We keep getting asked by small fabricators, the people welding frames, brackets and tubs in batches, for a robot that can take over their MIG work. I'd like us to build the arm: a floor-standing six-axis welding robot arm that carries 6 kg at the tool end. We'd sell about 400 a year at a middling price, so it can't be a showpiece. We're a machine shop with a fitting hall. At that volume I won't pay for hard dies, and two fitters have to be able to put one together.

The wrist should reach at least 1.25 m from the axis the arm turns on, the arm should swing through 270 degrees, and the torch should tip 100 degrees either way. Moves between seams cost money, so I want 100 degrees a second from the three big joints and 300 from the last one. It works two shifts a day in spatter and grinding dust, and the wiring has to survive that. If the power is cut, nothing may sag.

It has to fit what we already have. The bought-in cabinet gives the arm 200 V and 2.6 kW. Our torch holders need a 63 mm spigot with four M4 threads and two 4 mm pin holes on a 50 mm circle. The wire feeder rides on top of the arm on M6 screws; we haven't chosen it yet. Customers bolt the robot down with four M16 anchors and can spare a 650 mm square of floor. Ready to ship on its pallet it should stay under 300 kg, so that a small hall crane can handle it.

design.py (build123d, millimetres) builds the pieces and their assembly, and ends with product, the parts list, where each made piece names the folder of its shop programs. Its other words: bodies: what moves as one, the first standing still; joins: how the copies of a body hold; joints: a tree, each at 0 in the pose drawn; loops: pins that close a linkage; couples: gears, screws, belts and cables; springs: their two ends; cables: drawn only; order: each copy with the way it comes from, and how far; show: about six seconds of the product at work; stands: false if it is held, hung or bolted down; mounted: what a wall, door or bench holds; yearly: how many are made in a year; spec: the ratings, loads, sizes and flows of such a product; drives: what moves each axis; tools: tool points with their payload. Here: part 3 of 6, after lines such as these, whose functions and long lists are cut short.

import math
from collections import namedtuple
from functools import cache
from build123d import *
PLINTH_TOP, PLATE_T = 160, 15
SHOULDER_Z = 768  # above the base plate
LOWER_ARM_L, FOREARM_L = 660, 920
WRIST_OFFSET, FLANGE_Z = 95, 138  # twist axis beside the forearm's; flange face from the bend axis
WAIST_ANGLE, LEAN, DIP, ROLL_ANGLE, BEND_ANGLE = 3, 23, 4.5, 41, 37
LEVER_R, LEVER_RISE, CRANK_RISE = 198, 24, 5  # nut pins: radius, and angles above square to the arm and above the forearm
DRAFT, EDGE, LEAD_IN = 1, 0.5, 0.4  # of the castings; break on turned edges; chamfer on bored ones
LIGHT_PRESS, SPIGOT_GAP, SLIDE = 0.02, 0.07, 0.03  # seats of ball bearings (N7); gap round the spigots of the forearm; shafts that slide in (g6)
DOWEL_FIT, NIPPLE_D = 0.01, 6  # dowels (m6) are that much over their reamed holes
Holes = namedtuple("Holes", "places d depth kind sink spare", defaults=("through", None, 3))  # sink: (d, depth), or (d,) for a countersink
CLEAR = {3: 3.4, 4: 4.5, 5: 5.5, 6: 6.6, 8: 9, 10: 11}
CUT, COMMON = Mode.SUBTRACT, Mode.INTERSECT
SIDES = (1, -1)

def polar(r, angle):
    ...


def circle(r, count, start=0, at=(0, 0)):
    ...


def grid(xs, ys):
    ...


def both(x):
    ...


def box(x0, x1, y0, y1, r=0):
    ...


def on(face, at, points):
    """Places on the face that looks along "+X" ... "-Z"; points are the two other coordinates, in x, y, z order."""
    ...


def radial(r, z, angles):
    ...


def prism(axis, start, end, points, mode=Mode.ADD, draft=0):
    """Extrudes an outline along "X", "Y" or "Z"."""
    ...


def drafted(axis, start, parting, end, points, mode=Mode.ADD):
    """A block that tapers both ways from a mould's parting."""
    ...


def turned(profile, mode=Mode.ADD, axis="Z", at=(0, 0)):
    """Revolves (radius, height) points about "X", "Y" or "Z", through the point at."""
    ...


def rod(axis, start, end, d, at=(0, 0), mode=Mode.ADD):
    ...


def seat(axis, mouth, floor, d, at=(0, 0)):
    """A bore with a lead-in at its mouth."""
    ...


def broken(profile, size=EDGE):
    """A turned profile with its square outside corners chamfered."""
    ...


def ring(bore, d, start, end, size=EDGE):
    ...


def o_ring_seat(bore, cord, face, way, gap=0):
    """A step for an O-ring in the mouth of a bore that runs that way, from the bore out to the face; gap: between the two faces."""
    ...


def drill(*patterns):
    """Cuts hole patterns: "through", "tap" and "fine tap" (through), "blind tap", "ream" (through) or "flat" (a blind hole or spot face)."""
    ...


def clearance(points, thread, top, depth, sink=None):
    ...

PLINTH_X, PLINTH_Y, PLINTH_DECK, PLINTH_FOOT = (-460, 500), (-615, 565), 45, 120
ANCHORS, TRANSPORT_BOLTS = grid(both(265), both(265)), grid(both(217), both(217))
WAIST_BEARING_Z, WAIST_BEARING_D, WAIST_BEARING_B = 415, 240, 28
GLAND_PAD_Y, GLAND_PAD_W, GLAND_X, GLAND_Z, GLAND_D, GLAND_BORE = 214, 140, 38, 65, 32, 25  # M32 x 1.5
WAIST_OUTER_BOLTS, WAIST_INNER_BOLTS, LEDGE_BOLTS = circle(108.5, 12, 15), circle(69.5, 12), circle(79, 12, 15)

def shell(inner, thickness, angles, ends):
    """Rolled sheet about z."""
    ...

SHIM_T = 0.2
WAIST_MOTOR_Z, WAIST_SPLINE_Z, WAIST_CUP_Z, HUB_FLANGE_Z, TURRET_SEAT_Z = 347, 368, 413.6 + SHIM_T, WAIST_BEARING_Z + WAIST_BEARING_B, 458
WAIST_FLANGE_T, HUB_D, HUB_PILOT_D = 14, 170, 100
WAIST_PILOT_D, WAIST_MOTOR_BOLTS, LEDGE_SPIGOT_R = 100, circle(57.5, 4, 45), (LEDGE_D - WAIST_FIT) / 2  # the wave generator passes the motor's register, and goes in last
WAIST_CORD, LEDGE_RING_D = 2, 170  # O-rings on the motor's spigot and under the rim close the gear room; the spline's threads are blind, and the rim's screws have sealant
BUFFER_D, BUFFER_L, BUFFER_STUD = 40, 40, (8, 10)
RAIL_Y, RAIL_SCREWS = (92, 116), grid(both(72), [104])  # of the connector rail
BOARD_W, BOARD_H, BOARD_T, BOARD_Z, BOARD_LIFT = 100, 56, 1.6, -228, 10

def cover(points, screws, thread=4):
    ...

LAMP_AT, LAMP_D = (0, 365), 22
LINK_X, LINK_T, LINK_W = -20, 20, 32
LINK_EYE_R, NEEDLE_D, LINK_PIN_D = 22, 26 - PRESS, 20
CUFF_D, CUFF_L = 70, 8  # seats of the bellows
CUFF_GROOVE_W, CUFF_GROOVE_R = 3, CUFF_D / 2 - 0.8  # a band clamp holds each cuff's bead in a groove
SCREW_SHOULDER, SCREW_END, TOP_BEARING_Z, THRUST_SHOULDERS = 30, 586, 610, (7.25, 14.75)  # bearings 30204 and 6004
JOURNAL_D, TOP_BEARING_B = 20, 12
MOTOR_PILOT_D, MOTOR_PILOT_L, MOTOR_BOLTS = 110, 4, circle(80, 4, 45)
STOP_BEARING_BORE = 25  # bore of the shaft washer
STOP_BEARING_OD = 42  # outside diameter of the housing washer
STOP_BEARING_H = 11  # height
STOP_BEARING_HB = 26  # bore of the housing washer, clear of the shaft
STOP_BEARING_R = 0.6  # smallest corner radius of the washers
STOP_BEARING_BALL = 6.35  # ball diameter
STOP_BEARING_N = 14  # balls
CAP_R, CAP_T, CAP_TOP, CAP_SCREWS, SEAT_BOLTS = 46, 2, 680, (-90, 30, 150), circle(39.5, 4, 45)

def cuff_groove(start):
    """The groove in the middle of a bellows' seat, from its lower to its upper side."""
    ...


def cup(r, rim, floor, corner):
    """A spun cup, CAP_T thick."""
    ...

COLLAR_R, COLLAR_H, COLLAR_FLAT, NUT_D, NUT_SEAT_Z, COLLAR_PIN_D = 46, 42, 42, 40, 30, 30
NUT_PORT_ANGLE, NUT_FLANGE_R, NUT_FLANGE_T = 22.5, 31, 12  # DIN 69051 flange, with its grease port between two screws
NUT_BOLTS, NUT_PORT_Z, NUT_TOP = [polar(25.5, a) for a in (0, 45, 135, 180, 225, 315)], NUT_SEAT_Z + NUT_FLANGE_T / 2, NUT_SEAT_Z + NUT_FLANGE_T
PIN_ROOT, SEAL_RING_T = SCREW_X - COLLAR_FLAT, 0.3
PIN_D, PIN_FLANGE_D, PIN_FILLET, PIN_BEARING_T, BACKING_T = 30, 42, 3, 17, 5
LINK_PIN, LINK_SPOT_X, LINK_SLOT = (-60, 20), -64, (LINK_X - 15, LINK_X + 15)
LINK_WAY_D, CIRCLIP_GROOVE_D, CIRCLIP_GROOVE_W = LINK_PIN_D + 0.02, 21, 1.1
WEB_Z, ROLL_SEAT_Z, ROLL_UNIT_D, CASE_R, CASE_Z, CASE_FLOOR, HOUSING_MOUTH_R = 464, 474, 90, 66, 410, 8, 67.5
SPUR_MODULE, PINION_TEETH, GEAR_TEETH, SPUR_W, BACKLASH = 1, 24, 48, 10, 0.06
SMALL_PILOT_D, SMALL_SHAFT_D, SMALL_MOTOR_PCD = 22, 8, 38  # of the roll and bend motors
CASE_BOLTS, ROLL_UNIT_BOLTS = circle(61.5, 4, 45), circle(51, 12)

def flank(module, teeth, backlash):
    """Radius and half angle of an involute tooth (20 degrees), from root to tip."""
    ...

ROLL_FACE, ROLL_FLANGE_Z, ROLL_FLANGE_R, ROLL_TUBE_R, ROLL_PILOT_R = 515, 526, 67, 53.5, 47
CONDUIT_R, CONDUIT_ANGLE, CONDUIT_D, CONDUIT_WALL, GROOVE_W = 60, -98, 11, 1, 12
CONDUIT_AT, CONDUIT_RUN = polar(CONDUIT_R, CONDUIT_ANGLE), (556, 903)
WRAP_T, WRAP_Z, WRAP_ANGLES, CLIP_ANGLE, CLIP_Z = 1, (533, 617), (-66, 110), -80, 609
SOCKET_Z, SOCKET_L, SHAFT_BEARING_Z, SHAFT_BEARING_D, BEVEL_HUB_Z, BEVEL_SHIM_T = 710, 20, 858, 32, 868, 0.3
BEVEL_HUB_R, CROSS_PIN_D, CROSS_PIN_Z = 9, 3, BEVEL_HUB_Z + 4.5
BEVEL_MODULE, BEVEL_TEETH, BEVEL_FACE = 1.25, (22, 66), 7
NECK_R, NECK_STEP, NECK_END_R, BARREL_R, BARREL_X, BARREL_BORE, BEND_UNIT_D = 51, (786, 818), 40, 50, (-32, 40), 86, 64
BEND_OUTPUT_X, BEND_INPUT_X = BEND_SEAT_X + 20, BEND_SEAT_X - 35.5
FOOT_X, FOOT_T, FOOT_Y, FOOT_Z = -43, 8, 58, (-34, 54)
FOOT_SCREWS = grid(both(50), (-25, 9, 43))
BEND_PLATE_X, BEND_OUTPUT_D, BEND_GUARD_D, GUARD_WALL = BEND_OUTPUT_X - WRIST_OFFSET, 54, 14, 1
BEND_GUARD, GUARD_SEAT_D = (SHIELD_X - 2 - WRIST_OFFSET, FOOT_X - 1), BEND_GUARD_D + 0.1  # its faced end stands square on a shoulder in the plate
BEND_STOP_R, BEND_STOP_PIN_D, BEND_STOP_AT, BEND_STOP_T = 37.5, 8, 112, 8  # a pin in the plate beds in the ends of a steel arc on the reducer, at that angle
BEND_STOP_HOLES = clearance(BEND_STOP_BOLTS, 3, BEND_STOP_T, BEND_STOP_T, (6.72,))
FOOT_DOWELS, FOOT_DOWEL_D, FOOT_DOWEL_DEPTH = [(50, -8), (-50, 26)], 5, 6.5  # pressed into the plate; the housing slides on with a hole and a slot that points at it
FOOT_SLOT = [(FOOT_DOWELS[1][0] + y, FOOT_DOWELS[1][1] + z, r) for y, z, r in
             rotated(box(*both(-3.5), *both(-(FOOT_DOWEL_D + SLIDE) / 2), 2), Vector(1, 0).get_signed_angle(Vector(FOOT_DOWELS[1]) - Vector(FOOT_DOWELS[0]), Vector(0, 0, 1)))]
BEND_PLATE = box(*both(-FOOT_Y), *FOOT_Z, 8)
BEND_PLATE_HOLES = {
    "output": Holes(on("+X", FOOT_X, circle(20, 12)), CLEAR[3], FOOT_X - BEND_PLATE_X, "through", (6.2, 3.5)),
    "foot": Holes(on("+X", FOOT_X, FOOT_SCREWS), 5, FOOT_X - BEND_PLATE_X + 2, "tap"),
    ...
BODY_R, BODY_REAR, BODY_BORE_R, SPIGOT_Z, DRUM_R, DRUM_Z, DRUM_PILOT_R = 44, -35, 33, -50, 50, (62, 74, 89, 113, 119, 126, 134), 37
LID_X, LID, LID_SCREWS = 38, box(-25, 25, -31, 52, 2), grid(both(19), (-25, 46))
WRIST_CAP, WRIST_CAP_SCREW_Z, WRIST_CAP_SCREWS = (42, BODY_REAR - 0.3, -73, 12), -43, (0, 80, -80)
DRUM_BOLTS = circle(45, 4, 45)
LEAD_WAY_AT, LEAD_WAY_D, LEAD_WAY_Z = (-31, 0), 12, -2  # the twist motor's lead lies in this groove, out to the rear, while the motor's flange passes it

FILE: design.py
WRIST_HOUSING_HOLES = {
    "drum": Holes(on("+Z", DRUM_Z[1], DRUM_BOLTS), 5, 10, "blind tap"),
    "foot": Holes(on("-X", FOOT_X, FOOT_SCREWS), CLEAR[5], FOOT_T + 2),
    "seats": Holes(on("+X", FOOT_X + FOOT_T + 2, FOOT_SCREWS), 10, 2, "flat"),
    "cable": Holes(on("-X", FOOT_X, [(0, LEAD_WAY_Z)]), 20, 12),
    "dowel": Holes(on("-X", FOOT_X, FOOT_DOWELS[:1]), FOOT_DOWEL_D + SLIDE, FOOT_DOWEL_DEPTH, "flat"),
    "lid": Holes(on("+X", LID_X, LID_SCREWS), 4, 13, "tap"),
    "cap": Holes(radial(WRIST_CAP[0] - CAP_T - 0.1, WRIST_CAP_SCREW_Z, WRIST_CAP_SCREWS), 4, 7, "tap"),
}
WRIST_CAP_HOLES = Holes(radial(WRIST_CAP[0], WRIST_CAP_SCREW_Z, WRIST_CAP_SCREWS), CLEAR[4], CAP_T + 1)


def make_bend_plate():
    with BuildPart() as plate:
        prism("X", BEND_PLATE_X - 2, FOOT_X, BEND_PLATE)
        seat("X", BEND_PLATE_X - 2, BEND_PLATE_X, BEND_OUTPUT_D + 0.04)
        rod("X", BEND_PLATE_X, BEND_PLATE_X + 2, 26, mode=CUT)
        seat("X", BEND_PLATE_X + 2, BEND_GUARD[1], GUARD_SEAT_D)
        drill(*BEND_PLATE_HOLES.values())
    return plate.part


def make_bend_stop():
    ends = [90 + s * BEND_STOP_AT for s in SIDES]
    with BuildPart() as arc:
        shell(BEND_UNIT_D / 2 + 0.3, 10.4, (ends[0] + 3, ends[1] + 357), (0, BEND_STOP_T))
        for angle in ends:
            rod("Z", 0, BEND_STOP_T, BEND_STOP_PIN_D + 0.4, polar(BEND_STOP_R, angle), CUT)
        drill(BEND_STOP_HOLES)
    return arc.part


def make_bend_guard():
    with BuildPart() as tube:
        turned(box(BEND_GUARD_D / 2 - GUARD_WALL, BEND_GUARD_D / 2, *BEND_GUARD))
    return tube.part


@cache
def wrist_housing_casting():
    with BuildPart() as casting:
        turned([(0, SPIGOT_Z - 3.5), (BODY_BORE_R - 1, SPIGOT_Z - 3.5), (BODY_R - 1.5, SPIGOT_Z - 2), (BODY_R, BODY_REAR), (BODY_R, FOOT_Z[1], 6), (DRUM_R, DRUM_Z[0], 4),
                (DRUM_R, DRUM_Z[1] + 1.8), (BODY_BORE_R - 1, DRUM_Z[1] + 4.2), (0, DRUM_Z[1] + 4.2)])
        drafted("Y", -FOOT_Y, 0, FOOT_Y, box(FOOT_X - 3, FOOT_X + FOOT_T + 2, FOOT_Z[0], FOOT_Z[1], 2))
        drafted("Y", -28, 0, 28, box(10, LID_X + 3, BODY_REAR + 1, FOOT_Z[1] + 1, 3))
    return casting.part


@cache
def wrist_housing_core():
    with BuildPart() as core:
        turned([(0, SPIGOT_Z - 29), (BODY_BORE_R, SPIGOT_Z - 25), (BODY_BORE_R, DRUM_Z[1] + 25), (0, DRUM_Z[1] + 29)])
        drafted("Y", -13, 0, 13, box(20, LID_X + 24, -17, 38))
    return core.part


def make_wrist_housing():
    casting, core = wrist_housing_casting(), wrist_housing_core()
    with BuildPart() as housing:
        add(casting)
        add(core, mode=CUT)
        rod("Z", DRUM_Z[1], DRUM_Z[1] + 10, 120, mode=CUT)
        seat("Z", DRUM_Z[1], DRUM_Z[0] - 3, 2 * DRUM_PILOT_R)
        turned([(0, SPIGOT_Z), (WRIST_CAP[0] - CAP_T - 0.1, SPIGOT_Z), (WRIST_CAP[0] - CAP_T - 0.1, BODY_REAR), (55, BODY_REAR), (55, SPIGOT_Z - 10), (0, SPIGOT_Z - 10)], CUT)
        prism("X", FOOT_X, FOOT_X - 15, box(-70, 70, -60, FOOT_Z[1] + 2), CUT)
        prism("X", LID_X, LID_X + 15, box(-40, 40, BODY_REAR - 0.01, FOOT_Z[1] + 2), CUT)
        prism("X", FOOT_X, FOOT_X + FOOT_DOWEL_DEPTH, FOOT_SLOT, CUT)
        rod("Z", SPIGOT_Z, LEAD_WAY_Z, LEAD_WAY_D, LEAD_WAY_AT, CUT)
        drill(*WRIST_HOUSING_HOLES.values())
    return housing.part


def make_wrist_lid():
    with BuildPart() as sheet:
        cover(LID, LID_SCREWS)
    return sheet.part


def make_wrist_cap():
    with BuildPart() as cap:
        turned(cup(*WRIST_CAP))
        drill(WRIST_CAP_HOLES)
    return cap.part

# The twist drive in the drum: a cup strain wave set and a crossed roller bearing
TWIST_MOTOR_Z, TWIST_SPLINE_Z, TWIST_CUP_Z, TWIST_BEARING_Z, TWIST_BEARING_R = 60, 71.5, 99.4 + SHIM_T, (102, 115), (25, 40)
TWIST_PILOT_D, TWIST_MOTOR_BOLTS = 43, circle(26.5, 4, 45)  # the wave generator passes the motor's register, and goes in last
TWIST_CORD, DRUM_CORD, DRUM_SPIGOT_D, CLAMP_GAP = 1.5, 1, 80, 0.2  # O-rings on the motor's spigot and in the drum's three joints close the gear room
TWIST_MOTOR_FLANGE = broken([*o_ring_seat(TWIST_PILOT_D, TWIST_CORD, TWIST_MOTOR_Z, 1), (DRUM_PILOT_R - 0.02, TWIST_MOTOR_Z), (DRUM_PILOT_R - 0.02, DRUM_Z[1]), (DRUM_R, DRUM_Z[1]), (DRUM_R, DRUM_Z[2]),
                             *o_ring_seat(DRUM_SPIGOT_D, DRUM_CORD, DRUM_Z[2], -1)[::-1], (DRUM_SPIGOT_D / 2, DRUM_Z[2] - 3.5),
                             (33, DRUM_Z[2] - 3.5), (33, TWIST_SPLINE_Z + 4.5), (30, TWIST_SPLINE_Z + 4.5), (30, TWIST_SPLINE_Z), (23, TWIST_SPLINE_Z), (23, TWIST_MOTOR_Z + 7), (TWIST_PILOT_D / 2, TWIST_MOTOR_Z + 7)])
TWIST_MOTOR_FLANGE_HOLES = {
    "rim": clearance(DRUM_BOLTS, 5, DRUM_Z[2], DRUM_Z[2] - DRUM_Z[1]),
    "spline": Holes(on("+Z", TWIST_SPLINE_Z, circle(27, 6)), 3, 7, "blind tap"),
    "motor": Holes(on("-Z", TWIST_MOTOR_Z, TWIST_MOTOR_BOLTS), 3, 8, "blind tap"),
}
DRUM_SPIGOT_R = DRUM_SPIGOT_D / 2 - 0.02
BEARING_RING = broken([(35, DRUM_Z[2] - 3), (DRUM_SPIGOT_R, DRUM_Z[2] - 3), (DRUM_SPIGOT_R, DRUM_Z[2]), (DRUM_R, DRUM_Z[2]), (DRUM_R, DRUM_Z[3] - CLAMP_GAP),
                       *o_ring_seat(2 * TWIST_BEARING_R[1], DRUM_CORD, DRUM_Z[3] - CLAMP_GAP, -1, CLAMP_GAP)[::-1], (TWIST_BEARING_R[1], TWIST_BEARING_Z[0]), (35, TWIST_BEARING_Z[0])])
CLAMP_RING = broken([(35, TWIST_BEARING_Z[1]), (TWIST_BEARING_R[1], TWIST_BEARING_Z[1]), (TWIST_BEARING_R[1], DRUM_Z[3]), (DRUM_R, DRUM_Z[3]), (DRUM_R, DRUM_Z[4]),
                     *o_ring_seat(DRUM_SPIGOT_D, DRUM_CORD, DRUM_Z[4], -1)[::-1], (DRUM_SPIGOT_D / 2, DRUM_Z[4] - 1.7), (35, DRUM_Z[4] - 1.7)])
NOSE_SEAL_D, FLANGE_R = 75, 31.5
NOSE_RING = broken([(NOSE_SEAL_D / 2, DRUM_Z[4] - 1.5), (DRUM_SPIGOT_R, DRUM_Z[4] - 1.5), (DRUM_SPIGOT_R, DRUM_Z[4]), (DRUM_R, DRUM_Z[4]), (DRUM_R, DRUM_Z[5], 2), (40.4, DRUM_Z[5]), (38.5, DRUM_Z[6], 3), (FLANGE_R + 0.5, DRUM_Z[6]),
                    (FLANGE_R + 0.5, DRUM_Z[5] - 1), (NOSE_SEAL_D / 2, DRUM_Z[5] - 1)])
DRUM_RING_HOLES = {name: clearance(DRUM_BOLTS, 5, DRUM_Z[k], DRUM_Z[k] - DRUM_Z[k - 1]) for name, k in (("bearing", 3), ("clamp", 4), ("nose", 5))}
GREASE_HOLES = {name: Holes(radial(DRUM_R, z, [0]), d, depth, "tap") for name, z, d, depth in (("bearing", 108.5, 4, DRUM_R - TWIST_BEARING_R[1]), ("reducer", 81, 4, DRUM_R - 33))}
HUB_BOLTS, RECESS_R, RECESS_Z = circle(14, 6, 30), 20, FLANGE_Z - 7
TWIST_HUB = broken([(4, TWIST_CUP_Z - 2.4), (5.5, TWIST_CUP_Z - 2.4), (5.5, TWIST_CUP_Z), (29, TWIST_CUP_Z), (29, TWIST_BEARING_Z[0]), (TWIST_BEARING_R[0], TWIST_BEARING_Z[0]),
                    (TWIST_BEARING_R[0], TWIST_BEARING_Z[1] - 3.5), (4, TWIST_BEARING_Z[1] - 3.5)])
TWIST_HUB_HOLES = {name: Holes(on("+Z", TWIST_BEARING_Z[1] - 3.5, points), d, TWIST_BEARING_Z[1] - 3.5 - TWIST_CUP_Z, "tap") for name, points, d in (("cup", circle(9.5, 6), 3), ("flange", HUB_BOLTS, 4))}
TOOL_FLANGE = broken([(5, TWIST_BEARING_Z[1] - 3), (TWIST_BEARING_R[0], TWIST_BEARING_Z[1] - 3), (TWIST_BEARING_R[0], TWIST_BEARING_Z[1]), (29.5, TWIST_BEARING_Z[1]), (29.5, TWIST_BEARING_Z[1] + 1),
                      (FLANGE_R, TWIST_BEARING_Z[1] + 2), (FLANGE_R, FLANGE_Z), (RECESS_R, FLANGE_Z), (RECESS_R, RECESS_Z), (5, RECESS_Z)])
TOOL_FLANGE_HOLES = {
    "torch": Holes(on("+Z", FLANGE_Z, circle(25, 4, 45)), 4, 9, "blind tap"),
    "pins": Holes(on("+Z", FLANGE_Z, circle(25, 2)), 4, 7, "flat"),
    "hub": clearance(HUB_BOLTS, 4, RECESS_Z, RECESS_Z - TWIST_BEARING_Z[1] + 3, (7.5, 4.5)),
}


def make_twist_motor_flange():
    with BuildPart() as flange:
        turned(TWIST_MOTOR_FLANGE)
        drill(*TWIST_MOTOR_FLANGE_HOLES.values(), GREASE_HOLES["reducer"])
    return flange.part


def make_bearing_ring():
    with BuildPart() as part:
        turned(BEARING_RING)
        drill(DRUM_RING_HOLES["bearing"], GREASE_HOLES["bearing"])
    return part.part


def make_clamp_ring():
    with BuildPart() as part:
        turned(CLAMP_RING)
        drill(DRUM_RING_HOLES["clamp"])
    return part.part


def make_nose_ring():
    with BuildPart() as part:
        turned(NOSE_RING)
        drill(DRUM_RING_HOLES["nose"])
    return part.part


def make_twist_hub():
    with BuildPart() as hub:
        turned(TWIST_HUB)
        drill(*TWIST_HUB_HOLES.values())
    return hub.part


def make_tool_flange():
    with BuildPart() as flange:
        turned(TOOL_FLANGE)
        drill(*TOOL_FLANGE_HOLES.values())
    return flange.part


# ---------------------------------------------------------------- bought parts: fasteners
HEADS = {"ISO4762": {3: 5.5, 4: 7, 5: 8.5, 6: 10, 8: 13, 10: 16}, "ISO7380": {3: 5.7, 4: 7.6}, "ISO10642": {3: 6.72, 10: 22.4}}
KEYS, FLATS = {3: 2.5, 4: 3, 5: 4, 6: 5, 8: 6, 10: 8}, {8: 13, 10: 16}


def hexagon(flats, start, end, mode=Mode.ADD):
    prism("Z", start, end, circle(flats / math.sqrt(3), 6), mode)


@cache
def screw_shape(standard, d, length):
    r, tip, head = d / 2, min(0.12 * d, 0.6), HEADS.get(standard, {}).get(d, d) / 2
    top, socket = {"ISO4762": ([(r, 0), (head, 0), (head, 0.9 * d), (0.9 * head, d), (0, d)], (0.45 * d, d)),
                   "ISO7380": ([(r, 0), (head, 0), (head, 0.08 * d), (0.75 * head, 0.4 * d, d / 2), (0.5 * head, 0.55 * d), (0, 0.55 * d)], (0.1 * d, d)),
                   "ISO10642": ([(r, r - head), (head, 0), (0, 0)], (-0.4 * d, 0)),
                   "ISO4026": ([(r, 0), (0, 0)], (-0.45 * d, 0)),
                   "ISO4017": ([(r, 0), (0, 0)], None)}[standard]
    with BuildPart() as screw:
        turned([(0, -length), (r - tip, -length), (r, tip - length), *top])
        if socket:
            hexagon(KEYS[d] - {"ISO7380": 0.5, "ISO4026": d / 4, "ISO10642": d / 5}.get(standard, 0), *socket, CUT)
        else:
            hexagon(FLATS[d], 0, 0.64 * d)
    return screw.part


def nut(d, height):
    with BuildPart() as part:
        hexagon(FLATS[d], 0, height)
        turned(ring(d, 1.2 * FLATS[d], 0, height, 0.1 * FLATS[d]), COMMON)
        turned(box(d / 2, d / 2 + 2, 0, height))
    return part.part


def round_part(profile, *patterns):
    """Washers, pins, bearing rings and seals."""
    with BuildPart() as part:
        turned(profile)
        drill(*patterns)
    return part.part


def lock_nut(thread, d, height):
    """DIN 981, with four slots for a hook spanner."""
    with BuildPart() as part:
        turned([(thread / 2, 0), (d / 2 - 3, 0), (d / 2, 2), (d / 2, height - EDGE), (d / 2 - EDGE, height), (thread / 2, height)])
        with PolarLocations(d / 2, 4):
            Box(4, 5, 3 * height, mode=CUT)
    return part.part


def link_pin():
    length = LINK_PIN[1] - LINK_PIN[0]
    return round_part(ring(0, LINK_PIN_D, 0, length, 1), Holes(on("+Z", length, [(0, 0)]), 10, 16, "flat"))


def circlip():
    """DIN 472, sprung into its groove."""
    with BuildPart() as clip:
        rod("Z", 0, 1, CIRCLIP_GROOVE_D)
        rod("Z", 0, 1, CIRCLIP_GROOVE_D - 3.7, (0, -0.45), CUT)
        for x in both(4.5):
            rod("Z", 0, 1, 4.2, (x, -7))
            rod("Z", 0, 1, 2, (x, -7), CUT)
        prism("Z", 0, 1, box(-2.5, 2.5, -CIRCLIP_GROOVE_D, 0), CUT)
    return clip.part


def eye_bolt():
    with BuildPart() as bolt:
        turned([(0, -20.5), (5, -20.5), (6, -19.5), (6, 0), (15, 0), (15, 4.5), (3.4, 10), (0, 10)])
        with Locations(Location((0, 0, 26), (90, 0, 0))):
            Torus(21, 6)
    return bolt.part


def conduit_clip():
    """Its band goes round the conduit, and its ear lies on the roll tube."""
    with BuildPart() as clip:
        shell(ROLL_TUBE_R, 0.8, (CONDUIT_ANGLE, CLIP_ANGLE + 6), (CLIP_Z - 5, CLIP_Z + 5))
        rod("Z", CLIP_Z - 5, CLIP_Z + 5, CONDUIT_D + 1.6, CONDUIT_AT)
        rod("Z", CLIP_Z - 5, CLIP_Z + 5, CONDUIT_D, CONDUIT_AT, CUT)
        drill(Holes(radial(ROLL_TUBE_R + 0.8, CLIP_Z, [CLIP_ANGLE]), CLEAR[4], 1))
    return clip.part


def dowel(d, length):
    return round_part(ring(0, d + DOWEL_FIT, 0, length))


GREASE_NIPPLE_D = 6  # thread, major diameter
GREASE_NIPPLE_DEEP = 5.5  # length of the thread
GREASE_NIPPLE_AF = 7  # hexagon, across flats
GREASE_NIPPLE_BODY = 3  # height of the hexagon
GREASE_NIPPLE_ANGLE = 0  # the head's lean from the thread's axis
GREASE_NIPPLE_Z = 3  # height at which the head's axis leaves the thread's
GREASE_NIPPLE_OUT = 0  # along the head's axis to its foot
GREASE_NIPPLE_HEAD = 6.5  # diameter of the head's bead, which the coupler grips


def make_grease_nipple_nipple():
    lean = math.radians(GREASE_NIPPLE_ANGLE)
    along = (math.sin(lean), 0, math.cos(lean))
    with BuildPart() as nipple:
        Cylinder(GREASE_NIPPLE_D / 2, GREASE_NIPPLE_DEEP, align=(Align.CENTER, Align.CENTER, Align.MAX))
        chamfer(nipple.edges().group_by(Axis.Z)[0], 0.6)
        with BuildSketch():
            RegularPolygon(GREASE_NIPPLE_AF / 2, 6, major_radius=False, rotation=30)  # a flat faces +x
        extrude(amount=GREASE_NIPPLE_BODY)
        with BuildSketch(Plane(origin=(0, 0, GREASE_NIPPLE_Z), x_dir=(along[2], 0, -along[0]), z_dir=(0, -1, 0))):  # half the head
            f = GREASE_NIPPLE_OUT
            Polygon((0, 0), (3, 0), (3, f), (2.45, f + 1.4), (2.45, f + 2.8), (GREASE_NIPPLE_HEAD / 2, f + 3.8), (GREASE_NIPPLE_HEAD / 2, f + 4.9), (1.6, f + 7.5), (0, f + 7.5), align=None)
        revolve(axis=Axis((0, 0, GREASE_NIPPLE_Z), along))
        with Locations(Plane(origin=(0, 0, GREASE_NIPPLE_Z), x_dir=(along[2], 0, -along[0]), z_dir=along).offset(GREASE_NIPPLE_OUT + 7.5)):
            Cylinder(1, 1, mode=Mode.SUBTRACT)
            with Locations((0, 0, -0.9)):
                Sphere(0.9)  # the ball that closes it
        with Locations((0, 0, -GREASE_NIPPLE_DEEP)):
            Cylinder(1.25, GREASE_NIPPLE_DEEP + GREASE_NIPPLE_Z, align=(Align.CENTER, Align.CENTER, Align.MIN), mode=Mode.SUBTRACT)
    return nipple.part


def long_nipple(stem):
    """The same head on an extension; its thread points down from z = 0."""
    with BuildPart() as nipple:
        hexagon(GREASE_NIPPLE_AF, stem, stem + GREASE_NIPPLE_BODY)
        turned([(0, -5.5), (2.5, -5.5), (NIPPLE_D / 2, -5), (NIPPLE_D / 2, 0), (3.5, 0), (3.5, stem + 3), (2.3, stem + 4), (2.3, stem + 6), (3.25, stem + 7.2), (3.25, stem + 8.2), (2, stem + 10.5), (0, stem + 10.5)])
    return nipple.part


def pallet():
    rows = [(low + PLINTH_FOOT / 2, (low + high) / 2, high - PLINTH_FOOT / 2) for low, high in (PLINTH_X, PLINTH_Y)]
    with BuildPart() as part:
        prism("Z", PLINTH_TOP - PLINTH_DECK, PLINTH_TOP, box(*PLINTH_X, *PLINTH_Y, 30))
        fillet(part.edges().group_by(Axis.Z)[-1], 6)
        for x, y in grid(*rows):
            prism("Z", PLINTH_TOP - PLINTH_DECK, 0, box(x - PLINTH_FOOT / 2, x + PLINTH_FOOT / 2, y - PLINTH_FOOT / 2, y + PLINTH_FOOT / 2, 30), draft=2)
        drill(clearance(TRANSPORT_BOLTS, 10, PLINTH_TOP, PLINTH_DECK))
    return part.part


# ---------------------------------------------------------------- bought parts: bearings and seals
Taper = namedtuple("Taper", "number bore d width cone cup grams")
MAIN_TAPER, SCREW_TAPER, PIN_TAPER = Taper(30208, 40, 80, 19.75, 18, 16, (139, 281)), Taper(30204, 20, 47, 15.25, 14, 12, (40, 80)), Taper(32006, PIN_D, 55, PIN_BEARING_T, PIN_BEARING_T, 13, (56, 114))


def seal_ring(size):
    """Clamped with a cone; its rim runs on the cup's face and keeps the grease in."""
    bore, rim, back = size.bore / 2 + 0.05, size.d / 2 - 1, size.width + SEAL_RING_T
    return round_part([(bore, size.width), (rim, size.width), (rim, size.cup + 0.05), (rim + SEAL_RING_T, size.cup + 0.05), (rim + SEAL_RING_T, back), (bore, back)])


def taper_rings(size):
    """Cup, and cone with its rollers; the cup's back lies on z = 0."""
    r, h, face = size.bore / 2, (size.d - size.bore) / 2, size.width - size.cone
    race = lambda z: r + h * (0.6 + 0.2 * z / size.cup)
    cup_ring = broken([(race(0), 0), (size.d / 2, 0), (size.d / 2, size.cup), (race(size.cup), size.cup)])
    cone = broken([(r, face), (r + 0.3 * h, face), (r + 0.3 * h, face + 1.5), (race(face + 1.5) - 0.05, face + 1.5), (race(size.cup) - 0.05, size.cup), (r + 0.45 * h, size.cup + 1.5),
                   (r + 0.45 * h, size.width), (r, size.width)])
    return round_part(cup_ring), round_part(cone)


def ball_rings(bore, d, width):
    """Outer ring with balls and seals, and inner ring."""
    parting = bore + 0.32 * (d - bore)
    return round_part(ring(parting + 0.1, d, 0, width, 0.3)), round_part(ring(bore, parting, 0, width, 0.3))


def stop_bearing_helper(bore, outside):
    with BuildPart() as washer:
        Cylinder(outside / 2, (STOP_BEARING_H - 0.55 * STOP_BEARING_BALL) / 2, align=(Align.CENTER, Align.CENTER, Align.MIN))
        Cylinder(bore / 2, STOP_BEARING_H, mode=Mode.SUBTRACT)
        fillet(washer.edges().filter_by(GeomType.CIRCLE).group_by(Axis.Z)[0], STOP_BEARING_R)
        with Locations((0, 0, STOP_BEARING_H / 2 + 0.02 * STOP_BEARING_BALL - 0.02)):
            Torus((STOP_BEARING_BORE + STOP_BEARING_OD) / 4, 0.52 * STOP_BEARING_BALL, mode=Mode.SUBTRACT)  # the groove that the balls run in
    return washer.part


def make_stop_bearing_housing_washer():
    return stop_bearing_helper(STOP_BEARING_HB, STOP_BEARING_OD)


def make_stop_bearing_balls():
    with BuildPart() as balls:
        Cylinder((STOP_BEARING_BORE + STOP_BEARING_OD) / 4 + 0.58 * STOP_BEARING_BALL, 0.35 * STOP_BEARING_BALL)  # the cage
        Cylinder((STOP_BEARING_BORE + STOP_BEARING_OD) / 4 - 0.58 * STOP_BEARING_BALL, STOP_BEARING_H, mode=Mode.SUBTRACT)
        with PolarLocations((STOP_BEARING_BORE + STOP_BEARING_OD) / 4, STOP_BEARING_N):
            Sphere(STOP_BEARING_BALL / 2)
    return Pos(0, 0, STOP_BEARING_H / 2) * balls.part


def make_stop_bearing_shaft_washer():
    return Location((0, 0, STOP_BEARING_H), (180, 0, 0)) * stop_bearing_helper(STOP_BEARING_BORE, STOP_BEARING_OD - 0.2)


def needle_rings():
    shell = broken([(10.4, 0), (13, 0), (13, 20), (10.4, 20), (10.4, 19), (12, 19), (12, 1), (10.4, 1)], 0.4)
    return round_part(shell), round_part(ring(20, 23.94, 1.2, 18.8, 0.3))


def crossed_rings(bore, d, width, pitch, roller, outer=(), inner=()):
    r, half, gap = pitch / 2, 0.7 * roller, 0.15 * roller
    vee = lambda play: [(r + gap + play, width / 2 - half + gap), (r + half + play, width / 2), (r + gap + play, width / 2 + half - gap)]
    outside = [(r + gap + 0.05, width), *reversed(vee(0.05)), (r + gap + 0.05, 0), (d / 2, 0), (d / 2, width)]
    inside = [(bore / 2, 0), (r - gap, 0), (r - gap, width / 2 - half + gap), *vee(0), (r - gap, width / 2 + half - gap), (r - gap, width), (bore / 2, width)]
    return round_part(broken(outside), *outer), round_part(broken(inside), *inner)


WAIST_NIPPLE = Holes(radial(WAIST_BEARING_D / 2, WAIST_BEARING_B / 2, [114]), NIPPLE_D, 7.5, "flat")  # where the peg never comes
WAIST_RING_HOLES = ([clearance(WAIST_OUTER_BOLTS, 8, WAIST_BEARING_B, WAIST_BEARING_B, (14, 8.6)), WAIST_NIPPLE, WAIST_NIPPLE._replace(d=3, depth=25)],
                    [Holes(on("+Z", WAIST_BEARING_B, WAIST_INNER_BOLTS), 8, WAIST_BEARING_B, "tap")])
V_RING = [(HUB_D / 2 + x, z) for x, z in ((-1.8, 3), (3, 3), (8, -1), (11, -1), (4.5, 5), (7, 6), (5, 11), (-1.8, 11))]  # stretched on the hub, its lip pressed on the bearing


def lip_seal(shaft, d, width):
    """The air side lies on z = 0."""
    r, h = shaft / 2, (d - shaft) / 2
    section = [(0.93, 0), (1, 0.1), (1, 0.9), (0.93, 1), (0.74, 1), (0.72, 0.28), (0.25, 0.28), (0.28, 0.95), (0.17, 0.95), (0, 0.75), (0, 0.7), (0.15, 0.28), (0.16, 0)]
    return round_part([(r + a * h, b * width) for a, b in section])


O_RINGS = {"Waist motor O-ring": (WAIST_PILOT_D, WAIST_CORD), "Waist flange O-ring": (LEDGE_RING_D, WAIST_CORD), "Twist motor O-ring": (TWIST_PILOT_D, TWIST_CORD), "Drum O-ring": (DRUM_SPIGOT_D, DRUM_CORD)}


def o_ring(name):
    bore, cord = O_RINGS[name]
    with BuildPart() as part:
        Torus((bore + cord) / 2, cord / 2)
    return part.part


# ---------------------------------------------------------------- bought parts: motors and gearing
Servo = namedtuple("Servo", "d length pilot shaft reach rotor end_thread spigot", defaults=[0, 3])  # reach: the shaft's length; rotor: diameter and length
WAIST_SERVO, SCREW_SERVO = Servo(96, 230, WAIST_PILOT_D, 14, 35, (50, 75), 5, 5), Servo(130, 383, MOTOR_PILOT_D, 16, 40, (56, 100))
ROLL_SERVO = BEND_SERVO = Servo(54, 135, SMALL_PILOT_D, SMALL_SHAFT_D, 30, (28, 55))
TWIST_SERVO, TWIST_SERVO_FLANGE_T = Servo(42, 115, TWIST_PILOT_D, SMALL_SHAFT_D, 18, (20, 40), 3, 5), 5
WAIST_SOCKETS, SOCKET_REACH, SCREW_SOCKETS = (-125, -170), 10, (-230, -275)  # power and feedback; length of a small motor's socket; brake and feedback
TWIST_PLUG_Y, TWIST_PLUG_Z, TWIST_PLUG_D = 26, (-96, -112), 10  # the twist motor's socket faces the wrist cap: its mouth, and the tail of the plug in it
SERVO_TAPS, SHAFT_FLAT, KEY_W = Holes(on("+Z", 0, circle(SMALL_MOTOR_PCD / 2, 4, 45)), 3, 8, "flat"), 3.5, 5
WAIST_SERVO_FLANGE, SCREW_SERVO_FLANGE = (116, 10, 32), (132, 14, 6)  # side, thickness, corner


def key(d, start, end, mode=Mode.ADD):
    """A parallel key to DIN 6885 on +x, or its way in a hub."""
    play = 0.1 * (mode == CUT)
    prism("Z", start, end, box(0, d / 2 + 2 + 2 * play, *both(-KEY_W / 2 - play)), mode)


def rotor_profile(size, play=0):
    r, (d, length) = size.shaft / 2 + play, size.rotor
    return [(0, -length - 45 - play), (r, -length - 45 - play), (r, -length - 20 - play), (d / 2 + play, -length - 20 - play), (d / 2 + play, play - 20), (r, play - 20), (r, size.reach), (0, size.reach)]


def end_tap(size):
    return Holes(on("+Z", size.reach, [(0, 0)]), size.end_thread, 2.2 * size.end_thread, "flat")


def servo_shaft(size):
    with BuildPart() as shaft:
        turned(broken(rotor_profile(size)))
        if size.shaft > SMALL_SHAFT_D:
            key(size.shaft, size.reach - 20, size.reach - 2)
        else:
            prism("Z", 6, size.reach, box(SHAFT_FLAT, 5, -5, 5), CUT)
        if size.end_thread:
            drill(end_tap(size))
    return shaft.part


def servo_body(size, side):
    """Stator, brake and encoder in a row behind the flange, which lies on z = 0."""
    turned(broken([(0, size.spigot), (size.pilot / 2 - 0.02, size.spigot), (size.pilot / 2 - 0.02, 0), *side, (0, -size.length)], 0.8))


def servo_flange(size, flange, bolts, thread):
    prism("Z", -flange[1], 0, box(*both(-flange[0] / 2), *both(-flange[0] / 2), flange[2]))
    drill(clearance(bolts, thread, 0, flange[1]))


def stepped(size):
    r, end = size.d / 2, -size.length
    return [(r, 0), (r, 0.8 * end), (r - 4, 0.8 * end), (r - 4, end)]


def small_servo(size):
    with BuildPart() as case:
        servo_body(size, stepped(size))
        rod("Z", -size.length, -size.length - SOCKET_REACH, 14)
        turned(rotor_profile(size, 0.05), CUT)
        drill(SERVO_TAPS)
    return case.part


def twist_servo():
    with BuildPart() as case:
        servo_body(TWIST_SERVO, [(31, 0), (31, -TWIST_SERVO_FLANGE_T), (TWIST_SERVO.d / 2, -TWIST_SERVO_FLANGE_T), *stepped(TWIST_SERVO)[1:]])
        prism("Z", TWIST_PLUG_Z[0], TWIST_PLUG_Z[0] + 13, box(-6, 6, 10, TWIST_PLUG_Y + 5.5, 2))
        rod("Z", *TWIST_PLUG_Z, TWIST_PLUG_D, (0, TWIST_PLUG_Y))
        turned(rotor_profile(TWIST_SERVO, 0.05), CUT)
        drill(clearance(TWIST_MOTOR_BOLTS, 3, 0, TWIST_SERVO_FLANGE_T))
    return case.part


def waist_servo():
    with BuildPart() as case:
        servo_body(WAIST_SERVO, stepped(WAIST_SERVO))
        servo_flange(WAIST_SERVO, WAIST_SERVO_FLANGE, WAIST_MOTOR_BOLTS, 6)
        for z in WAIST_SOCKETS:
            rod("Y", 30, 62, 17, (0, z))
        turned(rotor_profile(WAIST_SERVO, 0.05), CUT)
    return case.part


def screw_servo():
    r = SCREW_SERVO.d / 2
    with BuildPart() as case:
        servo_body(SCREW_SERVO, [(r, 0), (r, -180), (73, -180), (73, -198), (70, -198), (70, -305, 10), (38, -305), (38, -SCREW_SERVO.length, 8)])
        servo_flange(SCREW_SERVO, SCREW_SERVO_FLANGE, MOTOR_BOLTS, 8)
        prism("Y", 40, 105, box(-45, 45, -125, -50, 6))  # terminal box
        for z in SCREW_SOCKETS:
            rod("Y", 60, 96, 28, (0, z))
        turned(rotor_profile(SCREW_SERVO, 0.05), CUT)
    return case.part


CupSet = namedtuple("CupSet", "d width bolts thread depth pitch boss bore boss_bolts hub_d hub_l shaft shaft_end end_thread")
WAIST_SET = CupSet(135, 17, circle(60, 12), 6, 28.6, 101.6, 64, 32, circle(25, 8), 31.4, 7.4, WAIST_SERVO.shaft, WAIST_MOTOR_Z + WAIST_SERVO.reach - WAIST_SPLINE_Z, WAIST_SERVO.end_thread)
TWIST_SET = CupSet(60, 6.5, circle(27, 12), 3, 21.4, 43.2, 27.2, 11, circle(9.5, 6), 18.8, 4.6, SMALL_SHAFT_D, TWIST_MOTOR_Z + TWIST_SERVO.reach - TWIST_SPLINE_Z, TWIST_SERVO.end_thread)
HUB_WEB = 3  # a wave generator slides onto its motor's shaft, and a screw in the shaft's end holds it


def boss_height(size):
    return round(0.084 * size.pitch, 1)


def cup_set(size):
    """Circular spline, flexspline and wave generator: the spline seats on z = 0 and the cup stands above it."""
    r, t, top, boss = 0.4985 * size.pitch, 0.012 * size.pitch, size.width + size.depth, size.boss / 2
    spline = round_part(ring(size.pitch, size.d - 0.03, 0, size.width), clearance(size.bolts, size.thread, size.width, size.width))
    wall = [(size.bore / 2, top), (boss, top), (boss, top - t / 2), (r - 4 * t, top - t / 2), (r - t / 2, top - 4 * t), (r - t / 2, size.width + t), (r, size.width), (r, 0), (r - 1.5 * t, 0),
            (r - 1.5 * t, top - 4.5 * t), (r - 4.5 * t, top - 1.5 * t), (boss, top - 1.5 * t), (boss, top - boss_height(size)), (size.bore / 2, top - boss_height(size))]
    flexspline = round_part(wall, clearance(size.boss_bolts, size.thread, top, boss_height(size)))
    bore, way, end = size.shaft / 2 + 0.01, CLEAR[size.end_thread] / 2, size.shaft_end + HUB_WEB
    nose = [(size.hub_d / 2, size.width), (size.hub_d / 2, end)] if end > size.width else []
    with BuildPart() as plug:
        turned(broken([(bore, -size.hub_l), (size.hub_d / 2, -size.hub_l), (size.hub_d / 2, 0.3), (r - 1.6 * t, 0.3), (r - 1.6 * t, size.width), *nose,
                       (way, end), (way, size.shaft_end), (bore, size.shaft_end)]))
        if size.shaft > SMALL_SHAFT_D:
            key(size.shaft, -size.hub_l, size.shaft_end, CUT)
        else:
            prism("Z", -size.hub_l, size.shaft_end, box(SHAFT_FLAT + 0.01, 5, -3, 3))
    return spline, flexspline, plug.part


def friction_shim(size):
    """Between the cup and its hub, so that the screws grip three times the peak torque."""
    return round_part(box(size.bore / 2 + 0.1, size.boss / 2, 0, SHIM_T), clearance(size.boss_bolts, size.thread, SHIM_T, SHIM_T))


HollowUnit = namedtuple("HollowUnit", "d flange bolts thread body depth face length bore shaft output_d output_bolts input_d input_bolts")
ROLL_UNIT = HollowUnit(115, 9, ROLL_UNIT_BOLTS, 4, ROLL_UNIT_D, 27.5, 21, 55.5, 29, 35, 76, circle(28.5, 12), 42, circle(17.75, 6))
BEND_UNIT = HollowUnit(84, 7, circle(37, 12, 15), 3, BEND_UNIT_D, 28.5, 20, 56.5, 19, 24, BEND_OUTPUT_D, circle(20, 12), 32, circle(12.75, 6))


def unit_taps(size):
    return Holes(on("+Z", size.face, size.output_bolts), size.thread, 8, "flat"), Holes(on("-Z", size.face + 1 - size.length, size.input_bolts), 3, 6, "flat")


def hollow_unit(size):
    """Housing, output and input shaft: the flange seats on z = 0."""
    body, shaft, out, low = size.body / 2 - 0.02, size.shaft / 2, size.output_d / 2, size.face + 1 - size.length
    housing = [(shaft + 0.05, -size.depth), (body, -size.depth), (body, 0), (size.d / 2, 0), (size.d / 2, size.flange), (body, size.flange), (body, size.face - 3), (out + 0.05, size.face - 3),
               (out + 0.05, 2), (shaft + 0.05, 2)]
    tube = [(size.bore / 2, low), (size.input_d / 2, low), (size.input_d / 2, -size.depth - 0.1), (shaft, -size.depth - 0.1), (shaft, size.face + 1), (size.bore / 2, size.face + 1)]
    output_taps, input_taps = unit_taps(size)
    return (round_part(broken(housing), clearance(size.bolts, size.thread, size.flange, size.flange)), round_part(ring(size.shaft + 0.1, size.output_d, 2.1, size.face), output_taps),
            round_part(broken(tube), input_taps._replace(depth=5.5)))


BALL_SCREW_D, BALL_SCREW_LEAD, JOURNAL_END, JOURNAL_TOP, DRIVE_D, DRIVE_END = 25, 10, -23, TOP_BEARING_Z + 21, 17, -48
NUT_L, COUPLING_Z = 85, (-76, -50, -26)
NUT_PORT = Holes(radial(NUT_FLANGE_R, NUT_PORT_Z, [NUT_PORT_ANGLE]), NIPPLE_D, 7.5, "flat")


def ball_screw():
    r, journal = BALL_SCREW_D / 2, JOURNAL_D / 2
    with BuildPart() as screw:
        turned(broken([(0, DRIVE_END), (DRIVE_D / 2, DRIVE_END), (DRIVE_D / 2, JOURNAL_END), (journal, JOURNAL_END), (journal, SCREW_SHOULDER), (r, SCREW_SHOULDER), (r, SCREW_END),
                       (journal, SCREW_END), (journal, JOURNAL_TOP), (0, JOURNAL_TOP)]))
        key(DRIVE_D - 2, DRIVE_END + 2, COUPLING_Z[2] - 2)
    return screw.part


def ball_nut():
    low = NUT_TOP - NUT_L
    with BuildPart() as part:
        turned(broken([(BALL_SCREW_D / 2, low), (NUT_D / 2 - 0.02, low), (NUT_D / 2 - 0.02, NUT_SEAT_Z), (NUT_FLANGE_R, NUT_SEAT_Z), (NUT_FLANGE_R, NUT_TOP), (BALL_SCREW_D / 2, NUT_TOP)]))
        prism("Z", low, NUT_TOP, box(-40, 40, -24, 24), COMMON)
        drill(clearance(NUT_BOLTS, 6, NUT_TOP, NUT_FLANGE_T), NUT_PORT, NUT_PORT._replace(d=2.5, depth=NUT_FLANGE_R - 11))
    return part.part


def coupling():
    low, middle, high = COUPLING_Z
    with BuildPart() as part:
        turned(broken([(SCREW_SERVO.shaft / 2, low), (20, low), (20, high), (DRIVE_D / 2, high), (DRIVE_D / 2, middle), (SCREW_SERVO.shaft / 2, middle)]))
        key(SCREW_SERVO.shaft, low, high, CUT)
    return part.part


BELLOWS_R, BELLOWS_FOLDS, BELLOWS_T, CUFF_STRETCH = (30, 37.5), 28, 1.2, 0.8


def bellows(length):
    """Its cuffs are stretched over their seats, each with a bead in the groove."""
    pitch, cuff, lip, (low, high) = (length - 2 * CUFF_L - 4) / BELLOWS_FOLDS, CUFF_D / 2 - CUFF_STRETCH, CUFF_D / 2 + BELLOWS_T, cuff_groove(0)
    bead = [(cuff, CUFF_L), (cuff, high), (CUFF_GROOVE_R - CUFF_STRETCH, high - 0.5), (CUFF_GROOVE_R - CUFF_STRETCH, low + 0.5), (cuff, low), (cuff, 0)]
    folds = [(BELLOWS_R[1 - k % 2], CUFF_L + 2 + pitch * k / 2) for k in range(2 * BELLOWS_FOLDS + 1)]
    inside = [(r - 2 * BELLOWS_T, z) for r, z in reversed(folds)]
    return round_part([*bead, (lip, 0), (lip, CUFF_L), *folds, (lip, length - CUFF_L), (lip, length), *[(r, length - z) for r, z in reversed(bead)], *inside])


def band_clamp():
    """Drawn tight, 0.3 into the cuff that starts on z = 0; its worm lies on +x."""
    r, middle = CUFF_D / 2 + BELLOWS_T - 0.3, CUFF_L / 2
    with BuildPart() as clamp:
        turned(box(r, r + 0.6, middle - 2.5, middle + 2.5))
        prism("Y", -6, 6, box(r + 0.4, r + 7, middle - 3.3, middle + 3.3, 2))
        rod("Y", -10, -6, 6, (r + 3.7, middle))
    return clamp.part


def breather():
    """A sintered filter on a hexagon; its thread points down from z = 0."""
    with BuildPart() as plug:
        hexagon(11, 0, 4)
        turned([(0, -7), (3.4, -7), (4, -6.4), (4, 0), (4.5, 0), (4.5, 10, 2), (0, 10)])
    return plug.part

def bevel_teeth(teeth, mate):
    """A straight bevel gear's rim: the apex lies at the origin and the gear below it, with a tooth on +x."""
    angle = math.atan2(teeth, mate)
    cone = BEVEL_MODULE * math.hypot(teeth, mate) / 2
    back, toe = cone * math.tan(angle), 1 - BEVEL_FACE / cone
    side = [(r * math.cos(a) - back, r * math.sin(a)) for r, a in flank(BEVEL_MODULE, teeth / math.cos(angle), 1.5 * BACKLASH)]
    side = [(side[0][0] - 0.3, side[0][1]), *side[1:]]
    along, across = Vector(math.sin(angle), 0, -math.cos(angle)), Vector(math.cos(angle), 0, math.sin(angle))
    with BuildPart(mode=Mode.PRIVATE) as tooth:
        for k in (1, toe):
            with BuildSketch(Plane(along * cone * k, across, -along)):
                with BuildLine():
                    flanks = [Spline(*[(k * h, s * k * w) for h, w in side]) for s in SIDES]
                    for end in (0, 1):
                        Line(flanks[0] @ end, flanks[1] @ end)
                make_face()
        loft(ruled=True)
    with PolarLocations(0, teeth):
        add(tooth.part)


def bevel_root(teeth, mate):
    """Heel and toe of the root cone, as (radius, height)."""
    angle, cone = math.atan2(teeth, mate), BEVEL_MODULE * math.hypot(teeth, mate) / 2
    heel = (cone * math.sin(angle) - 1.25 * BEVEL_MODULE * math.cos(angle), -cone * math.cos(angle) - 1.25 * BEVEL_MODULE * math.sin(angle))
    return heel, tuple(v * (1 - BEVEL_FACE / cone) for v in heel)


BEVEL_WHEEL_T, WHEEL_SEAT_X = 7, BEND_INPUT_X - BEVEL_SHIM_T
WHEEL_HOLES = Holes(on("-Z", BEND_INPUT_X - BEVEL_WHEEL_T, BEND_UNIT.input_bolts), CLEAR[3], BEVEL_WHEEL_T, "through", (6, 3.2))


def bevel_pinion():
    (heel, toe), low = bevel_root(*BEVEL_TEETH), BEVEL_HUB_Z + BEVEL_SHIM_T - FOREARM_L
    with BuildPart() as pinion:
        turned([(5, low), (BEVEL_HUB_R, low), (BEVEL_HUB_R, heel[1] - 1), heel, toe, (5, toe[1])])
        bevel_teeth(*BEVEL_TEETH)
        rod("X", *both(BEVEL_HUB_R), CROSS_PIN_D, (0, CROSS_PIN_Z - FOREARM_L), CUT)
    return pinion.part


def bevel_wheel():
    (heel, toe), low = bevel_root(*reversed(BEVEL_TEETH)), BEND_INPUT_X - BEVEL_WHEEL_T
    with BuildPart() as wheel:
        turned([(8, low), (heel[0] - 1, low), heel, toe, (toe[0] - 2, toe[1] - 1), (19, toe[1] - 1), (19, BEND_INPUT_X + 2), (16.02, BEND_INPUT_X + 2), (16.02, WHEEL_SEAT_X), (8, WHEEL_SEAT_X)])
        bevel_teeth(*reversed(BEVEL_TEETH))
        drill(WHEEL_HOLES)
    return wheel.part


# ---------------------------------------------------------------- bought parts: electrics and stops
CONDUIT_HOSE_D, PLUG_L, GLAND_L, SWITCH_L = 36, 75, 40, 30
SWITCH_GAP = 1.2  # set by the lock nuts; the switches reach 2
TRUNK_D, TRUNK_PITCH, TRUNK_GUARD_D, WRIST_CABLE_D, TWIST_LEAD_D = 12, 12.6, 15, 7, 5
COUPLER_D, COUPLER_Z, COUPLER_ANGLE, TIE_W, TIE_T = 12, (552, 602), -18, 4.8, 1.3  # the twist motor's lead parts here, tied to the bend motor under the tube cover
COUPLER_R, TIE_Z, GRIP_L = (BEND_SERVO.d + COUPLER_D) / 2, COUPLER_Z[1] - 5, 10
CLIP_D, CLIP_T, CLIP_REACH, EARTH_WASHER_T = 18, 1, 17, 0.7
BUFFER = broken([(0, -BUFFER_STUD[1]), (BUFFER_STUD[0] / 2, -BUFFER_STUD[1]), (BUFFER_STUD[0] / 2, 0), (BUFFER_D / 2, 0), (BUFFER_D / 2, BUFFER_L), (0, BUFFER_L)])
SWITCH = ring(0, 8, -SWITCH_L, 0)  # its face lies on z = 0
PLUGS = {"Power plug": (28, (-405, -97), -42), "Feedback plug": (24, (-358, -301), -12)}  # radius, mouth, and the way its conduit leaves; neither fits the other's socket
LAMP_BEZEL = broken([(0, -30), (LAMP_D / 2, -30), (LAMP_D / 2, 0), (16, 0), (16, 6), (12, 6), (12, 2), (0, 2)], 1)
LAMP_LENS = [(0, 2), (12, 2), (12, 16, 9), (0, 16)]


def grommet(bore, hole, wall, *more):
    """It lies in a wall from z = 0 up; more: further bores."""
    r, lip = hole / 2, hole / 2 + 2.5
    return round_part(broken([(bore / 2, -2.5), (lip, -2.5), (lip, 0), (r, 0), (r, wall), (lip, wall), (lip, wall + 2.5), (bore / 2, wall + 2.5)]), *more)


def rubber_plug(bore, hole, length, *ways):
    """Drawn free: a cable bush is 3% larger than its hole, and a plug that seals 12%."""
    return round_part(ring(bore, (1.03 if bore or ways else 1.12) * hole, 0, length), *ways)


def lead_grip(hole):
    """Two halves that squeeze the twist motor's lead as they are pushed into a tube."""
    return rubber_plug(TWIST_LEAD_D - 0.4, hole, GRIP_L)


def lead_coupler():
    """The lead's slim plug, in the socket on the cable from the turret."""
    (rear, front), plug, socket = COUPLER_Z, TWIST_PLUG_D / 2, COUPLER_D / 2
    return round_part(broken([(0, rear), (plug, rear), (plug, rear + 20), (socket, rear + 20), (socket, front), (0, front)]))


def cable_tie():
    """Round the bend motor and the coupler, which lies on +x."""
    r, lie = BEND_SERVO.d / 2, math.degrees(math.acos((BEND_SERVO.d - COUPLER_D) / 2 / COUPLER_R))
    with BuildPart() as tie:
        for t, mode in ((TIE_T, Mode.ADD), (0, CUT)):
            (x0, y0), (x1, y1) = polar(r + t, lie), polar(COUPLER_D / 2 + t, lie)
            with BuildSketch():
                Circle(r + t)
                Polygon((x0, -y0), (COUPLER_R + x1, -y1), (COUPLER_R + x1, y1), (x0, y0), align=None)
                with Locations((COUPLER_R, 0)):
                    Circle(COUPLER_D / 2 + t)
            extrude(amount=TIE_W / 2, both=True, mode=mode)
        prism("Z", -4, 4, box(-4, 4, -r - 5.6, -r - 0.1, 1))
    return tie.part


def cable_clip():
    """Its ear lies on z = 0 round the screw, and the cables run along y."""
    centre = (CLIP_REACH, CLIP_D / 2 + CLIP_T)
    with BuildPart() as clip:
        prism("Z", 0, CLIP_T, box(-7, CLIP_REACH + 2, -6, 6))
        rod("Y", -6, 6, CLIP_D + 2 * CLIP_T - 0.2, centre)
        rod("Y", -6, 6, CLIP_D, centre, CUT)
        drill(clearance([(0, 0)], 6, CLIP_T, CLIP_T))
    return clip.part


def cable_plug(r):
    """Coupling ring, barrel, and a back shell whose saddle clamp grips the conduit."""
    with BuildPart() as plug:
        turned(broken([(0, 8), (r - 7, 8), (r - 7, 0), (r, 0), (r, 22), (r - 4, 22), (r - 4, 36), (r, 36), (r, 54), (21, 56), (21, PLUG_L), (0, PLUG_L)], 1))
        prism("Z", PLUG_L - 15, PLUG_L - 3, box(-30, 30, -5, 5, 2))
        for x in both(25):
            rod("Y", -9, 9, 7, (x, PLUG_L - 9))
    return plug.part


def gland():
    with BuildPart() as part:
        hexagon(46, 0, 10)
        turned(broken([(0, -12), (GLAND_D / 2, -12), (GLAND_D / 2, 0), (20, 0), (20, 14), (22, 14), (22, GLAND_L), (0, GLAND_L)]))
        turned([(0, -12), (GLAND_BORE / 2, -12), (GLAND_BORE / 2, 16), (CONDUIT_HOSE_D / 2 + 0.2, 16), (CONDUIT_HOSE_D / 2 + 0.2, GLAND_L), (0, GLAND_L)], CUT)
    return part.part


RAIL_H = 44
RAIL_FRONT = {"power": (-18, 24, 24), "encoders": (-46, 33, 12), "switches": (-46, 15, 12), "earth": (-68, 12, 8), "roll": (62, 24, 14), "bend": (44, 24, 14), "twist": (26, 24, 14)}  # x, height, diameter
RAIL_BACK = {**{(s, name): (s * x, z, 14) for s in SIDES for name, x, z in (("power", 31, 26), ("encoder", 50, 14))}, "signals": (0, 36, 12)}
RAIL_TOP, RAIL_MIDDLE = {"twist": (-26, 8), "bend": (-14, 8), "brake lines": (0, 12), "roll": (14, 8)}, sum(RAIL_Y) / 2  # x, diameter
RAIL_TAPS = Holes(on("-Z", 0, RAIL_SCREWS), 5, 12, "flat")


def connector_rail():
    """It stands on z = 0. The trunks plug into its front beside the wrist cables, the screw motors and the switches' signals into its back, and the brakes into its top; no two have the same key."""
    with BuildPart() as rail:
        prism("Z", 0, RAIL_H, box(-80, 80, *RAIL_Y, 3))
        for sockets, y, way in ((RAIL_FRONT, RAIL_Y[0], -1), (RAIL_BACK, RAIL_Y[1], 1)):
            for x, z, d in sockets.values():
                rod("Y", y, y + way * SOCKET_REACH, d, (x, z))
        for x, d in RAIL_TOP.values():
            rod("Z", RAIL_H, RAIL_H + SOCKET_REACH, d, (x, RAIL_MIDDLE))
        drill(RAIL_TAPS)
    return rail.part


def lamp_nut():
    with BuildPart() as part:
        hexagon(25, 0, 3)
        rod("Z", 0, 3, LAMP_D, mode=CUT)
    return part.part


def standoff():
    with BuildPart() as part:
        hexagon(5.5, 0, BOARD_LIFT)
        rod("Z", 0, BOARD_LIFT, 3, mode=CUT)
    return part.part


def earth_lug():
    with BuildPart() as lug:
        turned(box(3.2, 6, 0, 1))
        prism("Z", 0, 1, box(5, 12, -3, 3))
        rod("X", 10, 22, 7, (0, 3.5))
    return lug.part


ALONG_X, FACING_FRONT, FLIP = Plane.YZ.location, Plane.XZ.location, Rot(180, 0, 0)
BASE = Pos(0, 0, PLINTH_TOP + PLATE_T) * Rot(0, 0, -WAIST_ANGLE)
COLUMN = Pos(BASE.position)  # turns with the turret
TURRET = COLUMN * Pos(0, 0, SHOULDER_Z)
ARM = TURRET * Rot(-LEAN, 0, 0)
FOREARM = Pos((ARM * Pos(0, 0, LOWER_ARM_L)).position) * Rot(90 + DIP, 0, 0)
ROLL = FOREARM * Rot(0, 0, ROLL_ANGLE)
BEND = ROLL * Pos(0, 0, FOREARM_L)
WRIST = BEND * Rot(BEND_ANGLE, 0, 0) * Pos(WRIST_OFFSET, 0, 0)
CRANK = TURRET * ALONG_X * Rot(0, 0, DIP + CRANK_RISE)
CRANK_PIN_AT = polar(LEVER_R, DIP + CRANK_RISE)
LINK = TURRET * Pos(LINK_X - LINK_T / 2, *CRANK_PIN_AT) * ALONG_X * Rot(0, 0, 90 - LEAN)
